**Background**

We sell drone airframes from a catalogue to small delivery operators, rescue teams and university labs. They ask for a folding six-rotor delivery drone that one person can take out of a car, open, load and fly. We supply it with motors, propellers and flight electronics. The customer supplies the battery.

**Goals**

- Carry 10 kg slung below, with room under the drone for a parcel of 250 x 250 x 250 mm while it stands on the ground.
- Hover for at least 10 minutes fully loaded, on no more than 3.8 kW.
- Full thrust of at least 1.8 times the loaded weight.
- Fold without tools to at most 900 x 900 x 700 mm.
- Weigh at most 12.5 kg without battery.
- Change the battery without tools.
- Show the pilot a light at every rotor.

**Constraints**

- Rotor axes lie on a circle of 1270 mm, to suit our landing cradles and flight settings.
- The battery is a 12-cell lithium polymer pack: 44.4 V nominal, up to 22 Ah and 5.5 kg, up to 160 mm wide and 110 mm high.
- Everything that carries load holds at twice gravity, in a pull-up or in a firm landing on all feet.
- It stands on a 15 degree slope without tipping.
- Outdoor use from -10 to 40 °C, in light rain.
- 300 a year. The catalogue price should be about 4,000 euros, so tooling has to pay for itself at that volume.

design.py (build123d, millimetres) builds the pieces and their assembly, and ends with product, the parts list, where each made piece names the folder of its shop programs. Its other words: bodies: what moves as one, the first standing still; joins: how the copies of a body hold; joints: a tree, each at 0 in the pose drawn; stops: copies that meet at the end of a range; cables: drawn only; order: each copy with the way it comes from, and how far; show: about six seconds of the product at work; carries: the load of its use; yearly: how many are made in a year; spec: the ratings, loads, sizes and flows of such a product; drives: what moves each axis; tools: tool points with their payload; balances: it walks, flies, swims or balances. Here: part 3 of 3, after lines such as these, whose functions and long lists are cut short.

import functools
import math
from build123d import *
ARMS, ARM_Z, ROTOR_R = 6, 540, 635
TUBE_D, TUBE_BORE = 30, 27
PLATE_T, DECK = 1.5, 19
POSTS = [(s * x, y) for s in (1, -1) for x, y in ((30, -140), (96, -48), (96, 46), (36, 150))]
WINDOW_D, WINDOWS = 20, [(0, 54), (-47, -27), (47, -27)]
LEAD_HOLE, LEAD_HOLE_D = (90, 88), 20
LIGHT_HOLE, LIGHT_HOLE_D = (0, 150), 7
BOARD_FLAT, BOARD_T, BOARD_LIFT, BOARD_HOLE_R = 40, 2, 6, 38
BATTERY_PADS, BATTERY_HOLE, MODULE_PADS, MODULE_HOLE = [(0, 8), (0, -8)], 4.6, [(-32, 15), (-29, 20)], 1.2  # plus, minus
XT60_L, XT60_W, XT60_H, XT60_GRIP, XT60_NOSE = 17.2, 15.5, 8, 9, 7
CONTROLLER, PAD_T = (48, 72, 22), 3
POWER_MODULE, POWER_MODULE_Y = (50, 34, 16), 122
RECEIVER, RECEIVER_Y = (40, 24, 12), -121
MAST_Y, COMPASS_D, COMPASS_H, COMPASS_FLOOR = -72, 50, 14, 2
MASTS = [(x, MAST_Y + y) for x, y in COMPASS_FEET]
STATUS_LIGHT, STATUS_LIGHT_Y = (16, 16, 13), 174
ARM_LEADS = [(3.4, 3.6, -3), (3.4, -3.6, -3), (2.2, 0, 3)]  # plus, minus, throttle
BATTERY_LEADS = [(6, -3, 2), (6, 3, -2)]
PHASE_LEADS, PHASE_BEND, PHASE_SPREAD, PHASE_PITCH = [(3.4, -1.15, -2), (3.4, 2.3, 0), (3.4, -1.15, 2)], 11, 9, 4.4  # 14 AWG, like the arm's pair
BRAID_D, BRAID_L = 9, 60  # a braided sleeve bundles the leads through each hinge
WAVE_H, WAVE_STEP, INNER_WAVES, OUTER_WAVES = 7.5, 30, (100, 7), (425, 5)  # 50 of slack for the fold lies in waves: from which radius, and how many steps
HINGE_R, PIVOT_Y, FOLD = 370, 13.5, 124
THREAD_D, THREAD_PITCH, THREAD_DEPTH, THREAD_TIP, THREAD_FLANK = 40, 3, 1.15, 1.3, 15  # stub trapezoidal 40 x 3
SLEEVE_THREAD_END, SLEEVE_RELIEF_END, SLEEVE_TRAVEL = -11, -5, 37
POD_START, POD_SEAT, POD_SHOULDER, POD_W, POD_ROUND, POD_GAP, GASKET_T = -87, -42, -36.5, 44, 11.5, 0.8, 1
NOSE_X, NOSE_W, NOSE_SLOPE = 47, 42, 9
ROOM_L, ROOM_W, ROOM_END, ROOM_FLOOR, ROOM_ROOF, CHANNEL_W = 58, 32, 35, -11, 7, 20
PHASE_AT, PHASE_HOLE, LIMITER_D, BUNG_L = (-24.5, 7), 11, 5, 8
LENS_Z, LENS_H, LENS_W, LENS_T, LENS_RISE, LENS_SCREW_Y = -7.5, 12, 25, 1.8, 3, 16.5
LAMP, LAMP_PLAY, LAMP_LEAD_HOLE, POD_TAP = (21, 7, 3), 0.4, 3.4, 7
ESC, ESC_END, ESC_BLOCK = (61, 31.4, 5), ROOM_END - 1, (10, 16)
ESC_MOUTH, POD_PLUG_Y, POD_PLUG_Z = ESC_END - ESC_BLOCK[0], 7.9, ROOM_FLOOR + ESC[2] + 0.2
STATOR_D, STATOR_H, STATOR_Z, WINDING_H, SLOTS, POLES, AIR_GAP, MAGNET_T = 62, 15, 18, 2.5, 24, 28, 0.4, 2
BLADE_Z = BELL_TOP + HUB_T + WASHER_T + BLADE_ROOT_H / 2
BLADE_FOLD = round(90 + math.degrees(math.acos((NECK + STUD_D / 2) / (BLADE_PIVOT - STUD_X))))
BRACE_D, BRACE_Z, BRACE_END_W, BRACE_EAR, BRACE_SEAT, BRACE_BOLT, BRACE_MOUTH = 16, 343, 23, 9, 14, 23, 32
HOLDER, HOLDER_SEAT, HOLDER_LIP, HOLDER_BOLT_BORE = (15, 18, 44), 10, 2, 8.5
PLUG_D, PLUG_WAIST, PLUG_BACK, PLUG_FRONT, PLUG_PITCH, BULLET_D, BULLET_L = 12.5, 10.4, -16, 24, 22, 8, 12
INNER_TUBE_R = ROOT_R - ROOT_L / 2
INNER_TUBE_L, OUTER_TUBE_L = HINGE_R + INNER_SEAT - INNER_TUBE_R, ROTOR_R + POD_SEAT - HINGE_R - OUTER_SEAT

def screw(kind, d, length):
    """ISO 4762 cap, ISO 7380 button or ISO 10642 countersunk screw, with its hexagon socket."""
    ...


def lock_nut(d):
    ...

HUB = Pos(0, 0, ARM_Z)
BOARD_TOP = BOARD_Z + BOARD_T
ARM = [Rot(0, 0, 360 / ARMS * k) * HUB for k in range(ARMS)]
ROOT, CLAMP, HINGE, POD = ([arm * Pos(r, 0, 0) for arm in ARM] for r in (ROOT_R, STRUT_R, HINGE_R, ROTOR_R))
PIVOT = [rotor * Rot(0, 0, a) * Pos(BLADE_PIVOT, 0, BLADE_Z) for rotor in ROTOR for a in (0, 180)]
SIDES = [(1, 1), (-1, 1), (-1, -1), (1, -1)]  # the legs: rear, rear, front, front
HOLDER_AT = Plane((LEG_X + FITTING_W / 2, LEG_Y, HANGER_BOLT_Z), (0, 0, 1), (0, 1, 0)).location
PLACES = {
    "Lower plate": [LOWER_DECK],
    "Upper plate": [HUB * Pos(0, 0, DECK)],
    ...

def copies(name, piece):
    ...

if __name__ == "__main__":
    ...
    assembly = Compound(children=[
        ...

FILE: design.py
        *copies("Strut screw, thread lock", screw("ISO4762", 4, 12)),  # Strut screw, thread lock
        *copies("Cross bolt", screw("ISO7380", 4, 30)),  # Cross bolt
        *copies("Holder bolt", screw("ISO7380", 4, 40)),  # Holder bolt
        *copies("Bracket screw, thread lock", screw("ISO7380", 4, 25)),  # Bracket screw, thread lock
        *copies("Keeper bolt", screw("ISO4762", 3, 40)),  # Keeper bolt
        *copies("Tray bolt", screw("ISO10642", 3, 30)),  # Tray bolt
        *copies("Cross nut", lock_nut(4)),  # Cross nut
        *copies("Board nut", lock_nut(3)),  # Board nut
        *copies("Tray nut", lock_nut(3)),  # Tray nut
    ])


# ---------------------------------------------------------------- The product
def named(name, numbers=None):
    return [f"{name}-{n}" for n in numbers or range(1, len(PLACES[name]) + 1)]


def share(name, k, count=ARMS):
    """The numbers of the copies that belong to arm (or leg, or brace) k."""
    n = len(PLACES[name]) // count
    return range(k * n + 1, (k + 1) * n + 1)


def of_arm(k, *names):
    return [copy for name in names for copy in named(name, share(name, k))]


def point(place, *local):
    return [round(v, 3) for v in (place * Pos(*local)).position]


def way_of(place, *local):
    return [round(v, 5) for v in ((place * Pos(*local)).position - place.position).normalized()]


def put(name, numbers=None, way=(0, 0, 1), travel=60, **words):
    """Steps for copies that each come from way, in their own coordinates; those that come alike share a step."""
    steps = {}
    for n in numbers or range(1, len(PLACES[name]) + 1):
        steps.setdefault(tuple(way_of(PLACES[name][n - 1], *way)), []).append(f"{name}-{n}")
    return [{"put": names, "from": list(side), "travel": travel, **words} for side, names in steps.items()]


def group(name, steps, way=None, travel=100, **words):
    return [{"group": name, "steps": steps}, {"put": [f"@{name}"], **({"from": list(way), "travel": travel} if way else {}), **words}]


BUSHED_BLADES = [[f"Propeller blade {'CW' if k % 2 else 'CCW'}-{2 * (k // 2) + j + 1}", f"Blade bush-{2 * k + j + 1}"] for k in range(ARMS) for j in range(2)]
TOP, BOTTOM, OUT, IN = (0, 0, 1), (0, 0, -1), (1, 0, 0), (-1, 0, 0)


def arm_steps(k):
    fit = lambda name, *args, **words: put(name, share(name, k), *args, **words)
    bearing = lambda n: [{"put": [f"Bearing outer ring-{n}", f"Bearing inner ring-{n}"], "from": BOTTOM, "travel": 40}]
    rotor = fit("Motor bell") + fit("Motor shaft") + fit("Magnet ring", BOTTOM) + fit("Wave washer", BOTTOM)
    # The shaft enters the upper bearing while a tube anvil reaches its inner ring through the open carrier
    # The lower bearing follows under a punch that bears on both its rings, with the carrier screwed to the nest by its flange and the shaft's head on a stop
    motor = (fit("Stator carrier") + bearing(2 * k + 2) + fit("Motor stator") + group(f"rotor {k + 1}", rotor, TOP)
             + fit("Bearing spacer", BOTTOM) + bearing(2 * k + 1) + fit("Shaft shim", BOTTOM) + fit("Shaft clip", IN, 50))
    top = fit("Pod top") + fit("Phase grommet") + group(f"motor {k + 1}", motor, TOP) + fit("Carrier screw, thread lock")
    base = (fit("Pod base") + fit("Speed controller") + fit("Navigation light") + fit("Lens") + fit("Lens screw, nylon patch") + fit("Pod gasket") + fit("Gasket limiter")
            + fit("Pod plug", OUT, XT60_NOSE + 1) + fit("Phase plug", OUT, XT60_NOSE + 1))
    sleeve = group(f"sleeve {k + 1}", fit("Lock sleeve") + fit("Sleeve brake"), way_of(HINGE[k], *OUT), lead=THREAD_PITCH, at=point(HINGE[k]))
    return (fit("Inner socket") + fit("Outer socket", OUT) + fit("Hinge pin") + fit("Inner tube", IN) + fit("Inner rivet") + sleeve
            + fit("Sleeve ring") + fit("Outer tube", OUT) + fit("Outer rivet") + fit("Arm grommet", BOTTOM, 140) + fit("Tube bung")
            + group(f"pod top {k + 1}", top, TOP) + fit("Pod rivet") + group(f"pod base {k + 1}", base, BOTTOM) + fit("Pod screw, thread lock") + fit("Pinch screw, thread lock"))

def bolted(numbers):
    return put("Cross bolt", numbers, travel=35) + put("Cross nut", numbers, travel=10)


def rack_steps():
    steps = []
    for b in range(2):
        brace = (put("Brace", [b + 1]) + put("Brace end", share("Brace end", b, 2), OUT) + bolted([21 + 2 * b, 22 + 2 * b])
                 + put("Rail bracket", share("Rail bracket", b, 2)) + put("Bracket screw, thread lock", share("Bracket screw, thread lock", b, 2)))
        steps += group(f"brace {b + 1}", brace, (0, -1, 0) if b else None)
        if not b:
            steps += put("Rail", way=IN) + put("Rail block", [3, 4], travel=280) + put("Rail block", [1, 2], travel=120)
    return (steps + put("Tray frame") + put("Tray bolt") + put("Tray keeper") + put("Keeper bolt") + put("Tray nut", travel=15)
            + put("Battery plate", way=(0, 1, 0), travel=200) + put("Ring pin"))


LEGS = ["Leg-1", "Mirrored leg-2", "Leg-2", "Mirrored leg-1"]


def side_steps(side, rear, front):
    steps = put("Skid", [side])
    for n in (rear, front):
        leg = [{"put": [LEGS[n - 1]]}, {"put": [f"Foot-{n}"], "along": LEGS[n - 1]}] + put("Hanger clamp", [n], travel=80)
        steps += put("Skid collar", [n]) + group(f"leg {n}", leg, (0, SIDES[n - 1][1], 0), 60)
    return steps + put("Hanger", [side], BOTTOM, 40) + put("Hanger plug", [rear, front], travel=15) + bolted([29 - rear, 29 - front, *[33 - n for n in (rear, front) if n > 1]])


def strut_steps(n):
    return put("Strut", [n + 1]) + put("Leg tee", [n + 1], OUT) + put("Strut end", share("Strut end", n, 4), IN) + bolted(range(5 * n + 1, 5 * n + 5))


def gear_steps():
    steps = group("rack", rack_steps()) + group("right side", side_steps(1, 1, 4), OUT) + group("left side", side_steps(2, 2, 3), IN)
    steps += put("Leg strap", way=(0, 1, 0), travel=30) + put("Leg strap screw, thread lock", travel=20)
    for n in range(4):
        steps += group(f"strut {n + 1}", strut_steps(n), TOP) + bolted([5 * n + 5])
    steps += put("Arm saddle", way=(0, 1, 0)) + put("Strut screw, thread lock", travel=20)
    return steps + put("Plug holder", way=(0, 1, 0))


def hub_steps():
    board = put("Power board") + put("Arm socket")
    steps = (put("Lower plate") + put("Lead grommet") + put("Light grommet", [1]) + put("Post", range(1, 9)) + put("Lower deck screw, thread lock") + put("Board spacer") + group("board", board, TOP)
             + put("Board screw") + put("Board nut") + put("Status light"))
    for k in range(ARMS):
        steps += group(f"saddle {k + 1}", put("Root saddle", [k + 1]) + put("Root pin", share("Root pin", k), BOTTOM), TOP)
        steps += group(f"arm {k + 1}", arm_steps(k), TOP) + put("Root cap", [k + 1]) + put("Root screw, thread lock", share("Root screw, thread lock", k))
        steps += put("Arm plug", [k + 1], OUT, XT60_NOSE + 1)
    masts = range(len(POSTS) + 1, len(POSTS) + len(MASTS) + 1)
    deck = put("Upper plate") + put("Window grommet") + put("Light grommet", [2]) + put("Post", masts) + put("Upper deck screw, thread lock", masts)
    return (steps + group("deck", deck, TOP) + put("Upper deck screw, thread lock", range(1, masts[0])) + put("Root cap screw, thread lock") + put("Controller pad") + put("Flight controller")
            + put("Power module") + put("Radio receiver") + put("Satellite receiver") + put("Compass screw, nylon patch"))


def finishing_steps():
    lid = put("Canopy") + put("Nose block", way=BOTTOM) + put("Tail block", way=BOTTOM) + put("Canopy insert")
    grommets = {f"Arm grommet-{k + 1}": [8 * v for v in way_of(ARM[k], 1, 0, 0)] for k in range(ARMS)}
    plugs = [step for name in ("Plus plug", "Minus plug", "Plug cap") for step in put(name, way=(0, 1, 0), travel=30)] + put("Holder bolt") + put("Cross nut", [32], travel=10)
    blades = [step for blade, bush in BUSHED_BLADES for step in group(f"bushed {blade}", [{"put": [bush]}, {"put": [blade], "from": TOP, "travel": 20}], TOP, 60)]
    return (put("Arm strap", way=(0, 1, 0)) + put("Arm strap screw, thread lock") + plugs + group("lid", lid, TOP, 130, aside=grommets) + put("Canopy screw, nylon patch", travel=30)
            + put("Blade hub") + put("Hub screw, thread lock") + put("Lower blade washer") + blades + put("Upper blade washer") + put("Blade plate")
            + put("Plate screw, thread lock") + put("Blade bolt, thread lock"))


def lead(d, colour, *stations):
    """A cable through (body, place, point, direction) stations, point and direction in the place's coordinates."""
    return {"d": d, "finish": f"{colour} rubber", "through": [[body, point(place, *at), way_of(place, *way)] for body, place, at, way in stations]}


def through_the_hinge(k, y, z):
    return [(body, HINGE[k], (s * BRAID_L / 2, y, z), OUT) for body, s in (("frame", -1), (f"outer arm {k + 1}", 1))]


def down_the_arm(k, y, z):
    """From the root clamp through both tubes, the hinge's bore and the bung into the pod."""
    outer = f"outer arm {k + 1}"
    waves = lambda body, start, steps: [(body, ARM[k], (start + WAVE_STEP * n, y, z + WAVE_H * (-1) ** n * (0 < n < steps)), OUT) for n in range(steps + 1)]
    return [("frame", ARM[k], (INNER_TUBE_R + 8, y, z), OUT), *waves("frame", *INNER_WAVES), *through_the_hinge(k, 0.5 * y, 0.4 * z), *waves(outer, *OUTER_WAVES),
            (outer, POD[k], (POD_SEAT, y, z), OUT), (outer, POD[k], (POD_SEAT + 7, y, z), OUT)]


def arm_leads(k):
    in_pod = lambda at, way=OUT: (f"outer arm {k + 1}", POD[k], at, way)
    plug_z, tail_x, tail_z = BOARD_TOP + XT60_H / 2, ESC_MOUTH - XT60_GRIP, POD_PLUG_Z + XT60_H / 2
    leads = [lead(d, colour, ("frame", ARM[k], (BOARD_FLAT + XT60_GRIP, y, plug_z), OUT), *down_the_arm(k, y, z),
                  in_pod((-5, y - POD_PLUG_Y - 5.5, tail_z)), in_pod((tail_x, y - POD_PLUG_Y, tail_z))) for colour, (d, y, z) in zip(("red", "black"), ARM_LEADS)]
    side = -1 if k % 2 == 0 else 1  # of the arm, where its window lies
    wx, wy = WINDOWS[(2, 0, 0, 1, 1, 2)[k]]
    step = 3 * side
    edge = ((step, CONTROLLER[1] / 2, DECK + 14), (0, 1, 0)) if wx == 0 else ((math.copysign(CONTROLLER[0] / 2, wx), wy - step * math.copysign(1, wx), DECK + 14), (wx, 0, 0))
    d, y, z = ARM_LEADS[2]
    leads.append(lead(d, "black", ("frame", HUB, *edge), ("frame", ARM[k], (46, 24 * side, DECK), BOTTOM), ("frame", ARM[k], (49, 12 * side, 5), (0.5, -side, -0.2)),
                      *down_the_arm(k, y, z), in_pod((ESC_MOUTH, y, z + 0.6))))
    leads.append(lead(BRAID_D, "black", *through_the_hinge(k, 0, 0)))
    for lane, (d, x, y) in enumerate(PHASE_LEADS, -1):
        hole = Pos(PHASE_AT[0] + x, PHASE_AT[1] + y, ROOM_ROOF) * Rot(0, 0, lane * PHASE_SPREAD)
        bend = [hole * Pos(PHASE_BEND, 0, 0) * Rot(0, -a, 0) * Pos(-PHASE_BEND, 0, 0) for a in (0, 30, 60, 90)]
        leads.append(lead(d, "black", in_pod(point(hole, 0, 0, STATOR_Z - WINDING_H - ROOM_ROOF), BOTTOM), *[in_pod(point(place), way_of(place, *BOTTOM)) for place in bend],
                          in_pod((tail_x, POD_PLUG_Y + lane * PHASE_PITCH, tail_z))))
    return leads + [lead(1.2, colour, *[in_pod((x, y, LENS_Z)) for x in (ESC_END, NOSE_X - LAMP[2])]) for colour, y in (("red", 0.7), ("black", -0.7))]


def hub_leads():
    on_hub = lambda d, colour, *stations: lead(d, colour, *[("frame", HUB, at, way) for at, way in stations])
    leads, deck = [], DECK + PLATE_T
    for colour, s, (x, y), (d, u, v) in zip(("red", "black"), (1, -1), BATTERY_PADS, BATTERY_LEADS):
        plug = Vector(point(HOLDER_AT, s * PLUG_PITCH / 2, HOLDER[0] / 2, PLUG_BACK)) - Vector(0, 0, ARM_Z)
        leads.append(on_hub(d, colour, (tuple(plug), (0, -1, 0)), ((128, 70 + 4 * s, plug.Z - 3), IN), ((LEAD_HOLE[0] + u, LEAD_HOLE[1] + v, -DECK - 12), TOP),
                            ((LEAD_HOLE[0] + u, LEAD_HOLE[1] + v, -DECK + 4), TOP), ((83 - 3.5 * s, 62 + 1.5 * s, 10), (-0.4, -0.9, 0)),
                            ((60 - 2 * s, 35 + 3.5 * s, 12), (-0.87, -0.5, 0)), ((x + 20, y + 11.5, 12), (-0.87, -0.5, 0)), ((x, y, BOARD_TOP), BOTTOM)))
    for colour, s, (x, y) in zip(("red", "black"), (-1, 1), MODULE_PADS):
        leads.append(on_hub(1.8, colour, ((x, y, BOARD_TOP), TOP), ((-21 + s, 29 - s, 1), (0.6, 0.8, 0)), ((-2 + 1.5 * s, 50, 3), (0.3, 1, 0.6)), ((1.5 * s, 58, deck), (0, 0.3, 1)),
                            ((1.5 * s, POWER_MODULE_Y - POWER_MODULE[1] / 2, deck + 8), (0, 1, 0))))
    front, rear = -CONTROLLER[1] / 2, CONTROLLER[1] / 2
    return leads + [
        on_hub(3, "black", ((14, POWER_MODULE_Y - POWER_MODULE[1] / 2, deck + 10), (0, -1, 0)), ((14, rear, deck + 12), (0, -1, 0))),
        on_hub(2.2, "black", ((-17, RECEIVER_Y + RECEIVER[1] / 2, deck + 6), (0, 1, 0)), ((-19, MAST_Y - 12, deck + 8), (0, 1, 0)), ((-17, front, deck + 12), (0, 1, 0))),
        on_hub(3, "black", ((12, MAST_Y + 8, deck + 2 * DECK), BOTTOM), ((12, front, deck + 12), (0, 1, 0))),
        on_hub(2.2, "black", ((0, STATUS_LIGHT_Y - STATUS_LIGHT[1] / 2, -deck - 9), (0, -1, 0)), ((*LIGHT_HOLE, -deck + 1), TOP), ((*LIGHT_HOLE, deck + 8), TOP),
               ((-8, 130, deck + 21), (-0.3, -1, 0)), ((-14, rear, deck + 14), (0, -1, 0)))]


ALUMINIUM, BLACK, CARBON = "aluminium 6061-T6", "#1b1b1d anodised aluminium", "#2a2a2c plastic"


def made(folder, material=ALUMINIUM, finish=BLACK, **words):
    return {"folder": folder, "material": material, "finish": finish, **words}


def bought(name, material, finish, grams, **words):
    return {"bought": name, "material": material, "finish": finish, "grams": grams, **words}


def fastener(name, finish="stainless steel"):
    return {"bought": name, "finish": finish}


def arm_joints(k):
    n = k + 1
    blades = [{"name": f"blade {n}{letter}", "type": "hinge", "on": f"rotor {n}", "moves": f"blade {n}{letter}", "at": point(PIVOT[2 * k + j]), "axis": TOP,
               "range": [-BLADE_FOLD, BLADE_FOLD], "holds_by": [f"Upper blade washer-{2 * k + j + 1}", BUSHED_BLADES[2 * k + j][0]]} for j, letter in enumerate("ab")]
    # The sleeve locks the open arm; the spring pin's friction holds the folded one
    # The sleeve leaves its thread after three and a half turns, and slides the rest of its way without turning
    return [{"name": f"fold {n}", "type": "hinge", "on": "frame", "moves": f"outer arm {n}", "at": point(HINGE[k], 0, PIVOT_Y, 0), "axis": TOP, "range": [0, FOLD],
             "after": {f"sleeve {n}": SLEEVE_TURNS, f"blade {n}a": 90, f"blade {n}b": -90}, "holds_by": [f"Hinge pin-{n}", f"Inner socket-{n}"]},
            {"name": f"sleeve {n}", "type": "screw", "pitch": THREAD_PITCH, "on": f"outer arm {n}", "moves": f"sleeve {n}", "at": point(HINGE[k]), "axis": way_of(HINGE[k], 1, 0, 0),
             "range": [0, SLEEVE_TURNS], "holds_by": [f"Sleeve brake-{n}", f"Outer socket-{n}"]},
            {"name": f"rotor {n}", "type": "hinge", "on": f"outer arm {n}", "moves": f"rotor {n}", "at": point(POD[k], 0, 0, BLADE_Z), "axis": BOTTOM if k % 2 else TOP}, *blades]


def arm_joins(k):
    n = k + 1
    pairs = lambda a, b, how: [[copy, f"{b}-{n}", how] for copy in of_arm(k, a)]
    # The rivets are blind ones, set wet with sealant by their mandrels; the shaft is a hand's push fit in its bearings; the plugs hold by their sprung contacts
    # The bearings' outer rings and the magnet ring are pressed in with retaining compound
    return (pairs("Inner tube", "Inner socket", "glue") + pairs("Outer tube", "Outer socket", "glue") + pairs("Hinge pin", "Outer socket", "press")
            + pairs("Inner rivet", "Inner socket", "stake") + pairs("Outer rivet", "Outer socket", "stake") + pairs("Pod rivet", "Pod top", "stake")
            + pairs("Inner rivet", "Inner tube", "stake") + pairs("Outer rivet", "Outer tube", "stake") + pairs("Pod rivet", "Outer tube", "stake")
            + pairs("Root pin", "Root saddle", "press") + pairs("Root cap", "Inner tube", "clamp") + pairs("Arm strap", "Inner tube", "clamp") + pairs("Pod base", "Outer tube", "clamp")
            + pairs("Tube bung", "Outer tube", "press") + pairs("Phase grommet", "Pod top", "press")
            + pairs("Speed controller", "Pod base", "glue") + pairs("Navigation light", "Pod base", "glue")
            + pairs("Motor stator", "Stator carrier", "glue") + pairs("Bearing outer ring", "Stator carrier", "press") + pairs("Bearing inner ring", "Motor shaft", "press")
            + pairs("Motor shaft", "Motor bell", "press") + pairs("Magnet ring", "Motor bell", "press") + pairs("Shaft clip", "Motor shaft", "snap")
            + pairs("Pod plug", "Speed controller", "press") + pairs("Phase plug", "Speed controller", "press") + pairs("Arm plug", "Arm socket", "press") + [[f"Arm socket-{n}", "Power board-1", "solder"]])


def all_arms(**values):
    return {f"{joint} {k + 1}{letter}": value for key, value in values.items() for joint, _, letter in [key.partition("_")] for k in range(ARMS)}


SLEEVE_TURNS = 360 * SLEEVE_TRAVEL // THREAD_PITCH
PAYLOAD_KG, BATTERY_KG = 10, 5.5
MOTOR = "frameless sensorless brushless outrunner motor 6215, 24 slots, 28 poles, 180 rpm/V, 50 V 60 A"

product = {
    "name": "Folding cargo hexacopter drone",
    "yearly": 300,
    "pieces": {
        "Lower plate": made("lower_plate"),
        "Upper plate": made("upper_plate"),
        "Root saddle": made("root_saddle"),
        "Root cap": made("root_cap"),
        "Post": made("post"),
        "Power board": made("power_board", "FR4", "green"),
        "Canopy": made("canopy", "ASA", "#ee1c33 plastic"),
        "Nose block": made("nose_block", "PA12", "black plastic"),
        "Tail block": made("tail_block", "PA12", "black plastic"),
        "Arm grommet": made("grommet", "rubber EPDM", "black rubber"),
        "Inner socket": made("inner_socket"),
        "Outer socket": made("outer_socket"),
        "Lock sleeve": made("sleeve"),
        "Pod top": made("pod_top"),
        "Pod base": made("pod_base"),
        "Pod gasket": made("pod_gasket", "rubber EPDM", "black rubber"),
        "Lens": made("lens", "PC", "clear"),
        "Stator carrier": made("carrier"),
        "Bearing spacer": made("bearing_spacer", finish="aluminium"),
        "Motor shaft": made("shaft", "stainless steel 303", "stainless steel"),
        "Motor bell": made("bell"),
        "Blade hub": made("blade_hub"),
        "Propeller blade CCW": made("blade_ccw", "PA6-GF30", "#38393b plastic"),
        "Propeller blade CW": made("blade_cw", "PA6-GF30", "#38393b plastic"),
        "Blade plate": made("blade_plate"),
        "Arm saddle": made("arm_saddle"),
        "Arm strap": made("arm_strap"),
        "Strut": made("strut"),
        "Strut end": made("strut_end"),
        "Leg tee": made("leg_tee"),
        "Leg": made("leg"),
        "Mirrored leg": made("mirrored_leg"),
        "Skid": made("skid"),
        "Skid collar": made("skid_collar"),
        "Hanger": made("hanger"),
        "Hanger clamp": made("hanger_clamp"),
        "Brace": made("brace"),
        "Brace end": made("brace_end"),
        "Leg strap": made("leg_strap"),
        "Rail": made("rail"),
        "Rail bracket": made("rail_bracket"),
        "Rail block": made("rail_block"),
        "Tray frame": made("tray_frame"),
        "Tray keeper": made("tray_keeper"),
        "Battery plate": made("battery_plate", finish="#3a3636 anodised aluminium"),
        "Plug holder": made("plug_holder"),
        "Plug cap": made("plug_cap"),
        "Blade bush": made("blade_bush", "stainless steel 303", "stainless steel"),
        "Inner tube": bought(f"carbon fibre tube {TUBE_D} x {TUBE_BORE} x {INNER_TUBE_L:g}, outer ply of glass", "carbon fibre", CARBON, 60),
        "Outer tube": bought(f"carbon fibre tube {TUBE_D} x {TUBE_BORE} x {OUTER_TUBE_L:g}, outer ply of glass", "carbon fibre", CARBON, 42),
        "Hinge pin": bought("coiled spring pin ISO 8748 4 x 20", "stainless steel 420", "stainless steel", 1.3),
        "Root pin": fastener("ISO2338 3x8"),
        **{name: {"bought": f"ORING {size}", "material": "rubber EPDM"} for name, size in (("Sleeve ring", "32x2.5"), ("Sleeve brake", "34x1.5"))},
        "Gasket limiter": bought("shim ring 3.1 x 5 x 0.8", "stainless steel 304", "stainless steel", 0.08),
        **{name: bought("blind rivet 3.2 x 6, countersunk 90 degrees", "stainless steel 304", "stainless steel", 0.3) for name in ("Inner rivet", "Outer rivet")},
        "Pod rivet": bought("blind rivet 3.2 x 8, domed head", "stainless steel 304", "stainless steel", 0.5),
        "Foot": bought("EPDM foam sleeve 40 x 125 for 18 mm tube", "foam", "#303032 rubber", 22),
        "Hanger plug": bought("ribbed plug for tube 18 x 1.5", "LDPE", "black plastic", 0.7),
        "Ring pin": bought("ball detent pin 5 x 8 with pull ring", "stainless steel 304", "stainless steel", 4),
        "Motor stator": bought(MOTOR, "electrical steel", "copper", 175),
        "Magnet ring": bought(MOTOR, "steel", "black paint", 85),
        "Bearing outer ring": {"bought": "BEARING 698"},  # sealed on both sides, clearance C3
        "Bearing inner ring": {"bought": "BEARING 698"},
        "Shaft shim": bought("shim washer 8 x 11 x 0.5", "stainless steel 304", "stainless steel", 0.17),
        "Wave washer": bought("wave spring washer 8.2 x 11.3 x 0.2, free height 1.5", "spring steel", "blackened steel", 0.08, flexible=True),
        "Shaft clip": fastener("DIN6799 6"),
        **{name: bought("PTFE thrust washer 10 x 21 x 0.5", "PTFE", "white plastic", 0.3) for name in ("Lower blade washer", "Upper blade washer")},
        "Speed controller": bought("potted field-oriented speed controller 12S 80 A with current telemetry", "FR4", "dark grey plastic", 40),
        "Navigation light": bought("potted LED module 5 V 1 W", "FR4", "white plastic", 1),
        "Board spacer": bought("nylon spacer 3.2 x 7 x 6", "PA6", "white plastic", 0.2),
        "Arm socket": bought("XT60PW socket 60 A", "PA6", "yellow plastic", 4),
        **{name: bought("XT60 plug 60 A", "PA6", "yellow plastic", 4) for name in ("Arm plug", "Pod plug")},
        "Phase plug": bought("keyed three-pole plug 60 A with snap-in 3.5 mm bullets", "PA6", "black plastic", 5),
        **{name: bought(sold_as, "rubber EPDM", "black rubber", grams) for name, sold_as, grams in (
            ("Lead grommet", "two-hole strain relief grommet for a hole of 20", 2.2), ("Window grommet", "cable grommet 15 x 20 x 1.5", 1.2), ("Light grommet", "cable grommet 4 x 7 x 1.5", 0.3),
            ("Phase grommet", "three-hole sealing grommet for a hole of 11", 0.6), ("Tube bung", "three-hole sealing bung for a bore of 27", 5.5))},
        "Controller pad": bought("self-adhesive damping foam pad 48 x 72 x 3", "foam", "dark grey rubber", 3),
        "Flight controller": bought("flight controller module with IMU and barometer, 5 V 3 W", "aluminium", "dark grey paint", 90),
        "Power module": bought("power module 12S to 5 V 5 A with voltage sensing", "aluminium", "black paint", 40),
        "Radio receiver": bought("radio receiver module 2.4 GHz, 5 V 0.5 W", "ABS", "black plastic", 15),
        "Satellite receiver": bought("GNSS receiver with compass, 5 V 0.5 W", "ABS", "black plastic", 40),
        "Status light": bought("LED status module 5 V 0.5 W", "PC", "#d8d0d0 plastic", 6),
        "Plus plug": bought("8 mm anti-spark bullet plug, male, 200 A, 300 A peak", "PA6", "#e8304a plastic", 16),
        "Minus plug": bought("8 mm bullet plug, female, 200 A, 300 A peak", "PA6", "black plastic", 16),
        "Canopy insert": {"bought": "INSERT M3x5"},
        # Torques: M3 0.8 N m, on straps 0.5, in inserts, lenses and the compass 0.3; M4 2 N m, on the rail brackets 1; the blade bolts until a blade just holds its own weight
        "Root screw, thread lock": fastener("ISO4762 M4x30"),
        "Root cap screw, thread lock": fastener("ISO7380 M4x8"),
        **{name: fastener("ISO7380 M3x8") for name in ("Lower deck screw, thread lock", "Upper deck screw, thread lock", "Canopy screw, nylon patch",
                                                       "Carrier screw, thread lock", "Compass screw, nylon patch")},
        "Lens screw, nylon patch": fastener("ISO7380 M3x8", "blackened steel"),
        "Plate screw, thread lock": fastener("ISO7380 M3x12"),
        **{name: fastener("ISO4762 M3x10") for name in ("Pinch screw, thread lock", "Pod screw, thread lock", "Hub screw, thread lock")},
        **{name: fastener("ISO4762 M3x16") for name in ("Arm strap screw, thread lock", "Leg strap screw, thread lock")},
        "Board screw": fastener("ISO7380 M3x16"),
        "Blade bolt, thread lock": fastener("ISO10642 M4x12", "blackened steel"),
        "Strut screw, thread lock": fastener("ISO4762 M4x12"),
        "Cross bolt": fastener("ISO7380 M4x30"),
        "Holder bolt": fastener("ISO7380 M4x40"),
        "Bracket screw, thread lock": fastener("ISO7380 M4x25"),
        "Keeper bolt": fastener("ISO4762 M3x40"),
        "Tray bolt": fastener("ISO10642 M3x30"),
        "Cross nut": fastener("ISO10511 M4"),
        "Board nut": fastener("ISO10511 M3"),
        "Tray nut": fastener("ISO10511 M3"),
    },
    "bodies": {
        "frame": ["Lower plate-1"],
        **{f"outer arm {k + 1}": of_arm(k, "Outer socket", "Hinge pin", "Sleeve ring", "Outer rivet", "Outer tube", "Pod top", "Pod base", "Pod gasket", "Gasket limiter", "Phase grommet", "Tube bung",
                                        "Pod rivet", "Pinch screw, thread lock", "Pod screw, thread lock", "Speed controller", "Pod plug", "Phase plug", "Navigation light", "Lens", "Lens screw, nylon patch",
                                        "Stator carrier", "Carrier screw, thread lock", "Motor stator", "Bearing outer ring", "Bearing spacer") for k in range(ARMS)},
        **{f"sleeve {k + 1}": of_arm(k, "Lock sleeve", "Sleeve brake") for k in range(ARMS)},
        **{f"rotor {k + 1}": of_arm(k, "Motor bell", "Motor shaft", "Bearing inner ring", "Shaft shim", "Shaft clip", "Magnet ring", "Blade hub", "Hub screw, thread lock", "Wave washer",
                                    "Lower blade washer", "Upper blade washer", "Blade plate", "Blade bolt, thread lock", "Plate screw, thread lock") for k in range(ARMS)},
        **{f"blade {k + 1}{letter}": BUSHED_BLADES[2 * k + j] for k in range(ARMS) for j, letter in enumerate("ab")},
    },
    "joins": [
        *[join for k in range(ARMS) for join in arm_joins(k)],
        *[[*pair, "overmould"] for pair in BUSHED_BLADES],
        *[[f"Skid collar-{n + 1}", tube, "glue"] for n, (s, _) in enumerate(SIDES) for tube in (LEGS[n], "Skid-1" if s > 0 else "Skid-2")],
        *[[f"Foot-{n + 1}", leg, "press"] for n, leg in enumerate(LEGS)],
        *[[f"Hanger plug-{n + 1}", "Hanger-1" if s > 0 else "Hanger-2", "press"] for n, (s, _) in enumerate(SIDES)],
        *[[f"Leg strap-{n + 1}", leg, "clamp"] for n, leg in enumerate(LEGS)],
        *[[copy, "Nose block-1" if n < 2 else "Tail block-1", "press"] for n, copy in enumerate(named("Canopy insert"))],  # melted in
        *[[copy, "Tray frame-1", "snap"] for copy in named("Ring pin")],
        ["Lead grommet-1", "Lower plate-1", "press"], ["Nose block-1", "Canopy-1", "glue"], ["Tail block-1", "Canopy-1", "glue"],
        # The avionics stick by double-sided tape
        ["Controller pad-1", "Upper plate-1", "glue"], ["Flight controller-1", "Controller pad-1", "glue"], ["Power module-1", "Upper plate-1", "glue"],
        ["Radio receiver-1", "Upper plate-1", "glue"], ["Status light-1", "Lower plate-1", "glue"],
    ],
    "joints": [joint for k in range(ARMS) for joint in arm_joints(k)],
    "stops": [stop for k in range(ARMS) for stop in (
        {"joint": f"fold {k + 1}", "at": 0, "between": of_arm(k, "Outer socket", "Inner socket")},
        {"joint": f"fold {k + 1}", "at": FOLD, "between": of_arm(k, "Outer socket", "Inner socket")},
        {"joint": f"sleeve {k + 1}", "at": 0, "between": of_arm(k, "Lock sleeve", "Outer socket")},
        {"joint": f"sleeve {k + 1}", "at": SLEEVE_TURNS, "between": of_arm(k, "Lock sleeve", "Sleeve ring")})],
    "drives": [{"joint": f"rotor {k + 1}", "by": of_arm(k, "Motor stator", "Magnet ring"), "rated": 1.3, "peak": 3, "speed": 5670 * 6} for k in range(ARMS)],
    "tools": [{"on": "Rail-1", "at": [0, 0, BRACE_Z], "payload_kg": PAYLOAD_KG}],  # the load hangs between both rails
    "balances": True,
    "carries": [{"on": ["Battery plate-1"], "newtons": round(9.81 * BATTERY_KG)}, {"on": named("Rail"), "newtons": round(9.81 * PAYLOAD_KG)}],
    # Rails and what hangs on them:
    #   44.4 V (12S, 50.4 V full), 90 A lasting, 290 A for 10 s: the user's battery, one male and one female 8 mm plug, 8 AWG silicone leads, power board.
    #     The flight controller adds up the speed controllers' currents, and after 10 s holds them to 120 A. Those 10 s warm the leads by 60 K, to 145 of their 200 C.
    #     Six branches of 15 A (48 A peak): XT60, 14 AWG pair through the arm, XT60, 80 A speed controller, three-pole plug, 14 AWG phase leads of 25 A (57 A peak), stator.
    #     One branch of 0.5 A behind a 2 A fuse: power module. The motors' branches have no fuse; each speed controller limits its own current.
    #   5 V, 5 A: power module, flight controller; from there radio receiver, satellite receiver and status light.
    #   5 V, 0.3 A in each pod: speed controller, navigation light.
    #   Six throttle leads run from the flight controller to the speed controllers, which sense the rotor from its phases and report their current.
    #   No brake, encoder or stop button: the radio disarms the motors, and pulling the plugs isolates them.
    "cables": [*hub_leads(), *[cable for k in range(ARMS) for cable in arm_leads(k)]],
    # The leads are drawn through each arm, its bung and its grommet, get their plugs, and are plugged in before the pod is closed
    # Each rotor is balanced to G6.3 with putty between the vanes and in the ring's skirt; the blades are weighed at their pivots and paired within 3 g mm
    "order": gear_steps() + group("hub", hub_steps(), TOP, 120) + finishing_steps(),
    "show": [
        {"move": all_arms(rotor=1800), "seconds": 2.5, "steady": True},
        {"move": all_arms(blade_a=90, blade_b=-90, sleeve=SLEEVE_TURNS), "seconds": 1},
        {"move": all_arms(fold=FOLD), "seconds": 1.2},
        {"move": all_arms(fold=0), "seconds": 1.2},
        {"move": all_arms(blade_a=0, blade_b=0, sleeve=0), "seconds": 0.8},
    ],
    "spec": {"grams": 11300, "volts": 44.4, "watts": 4000, "use": "outdoor"},
}
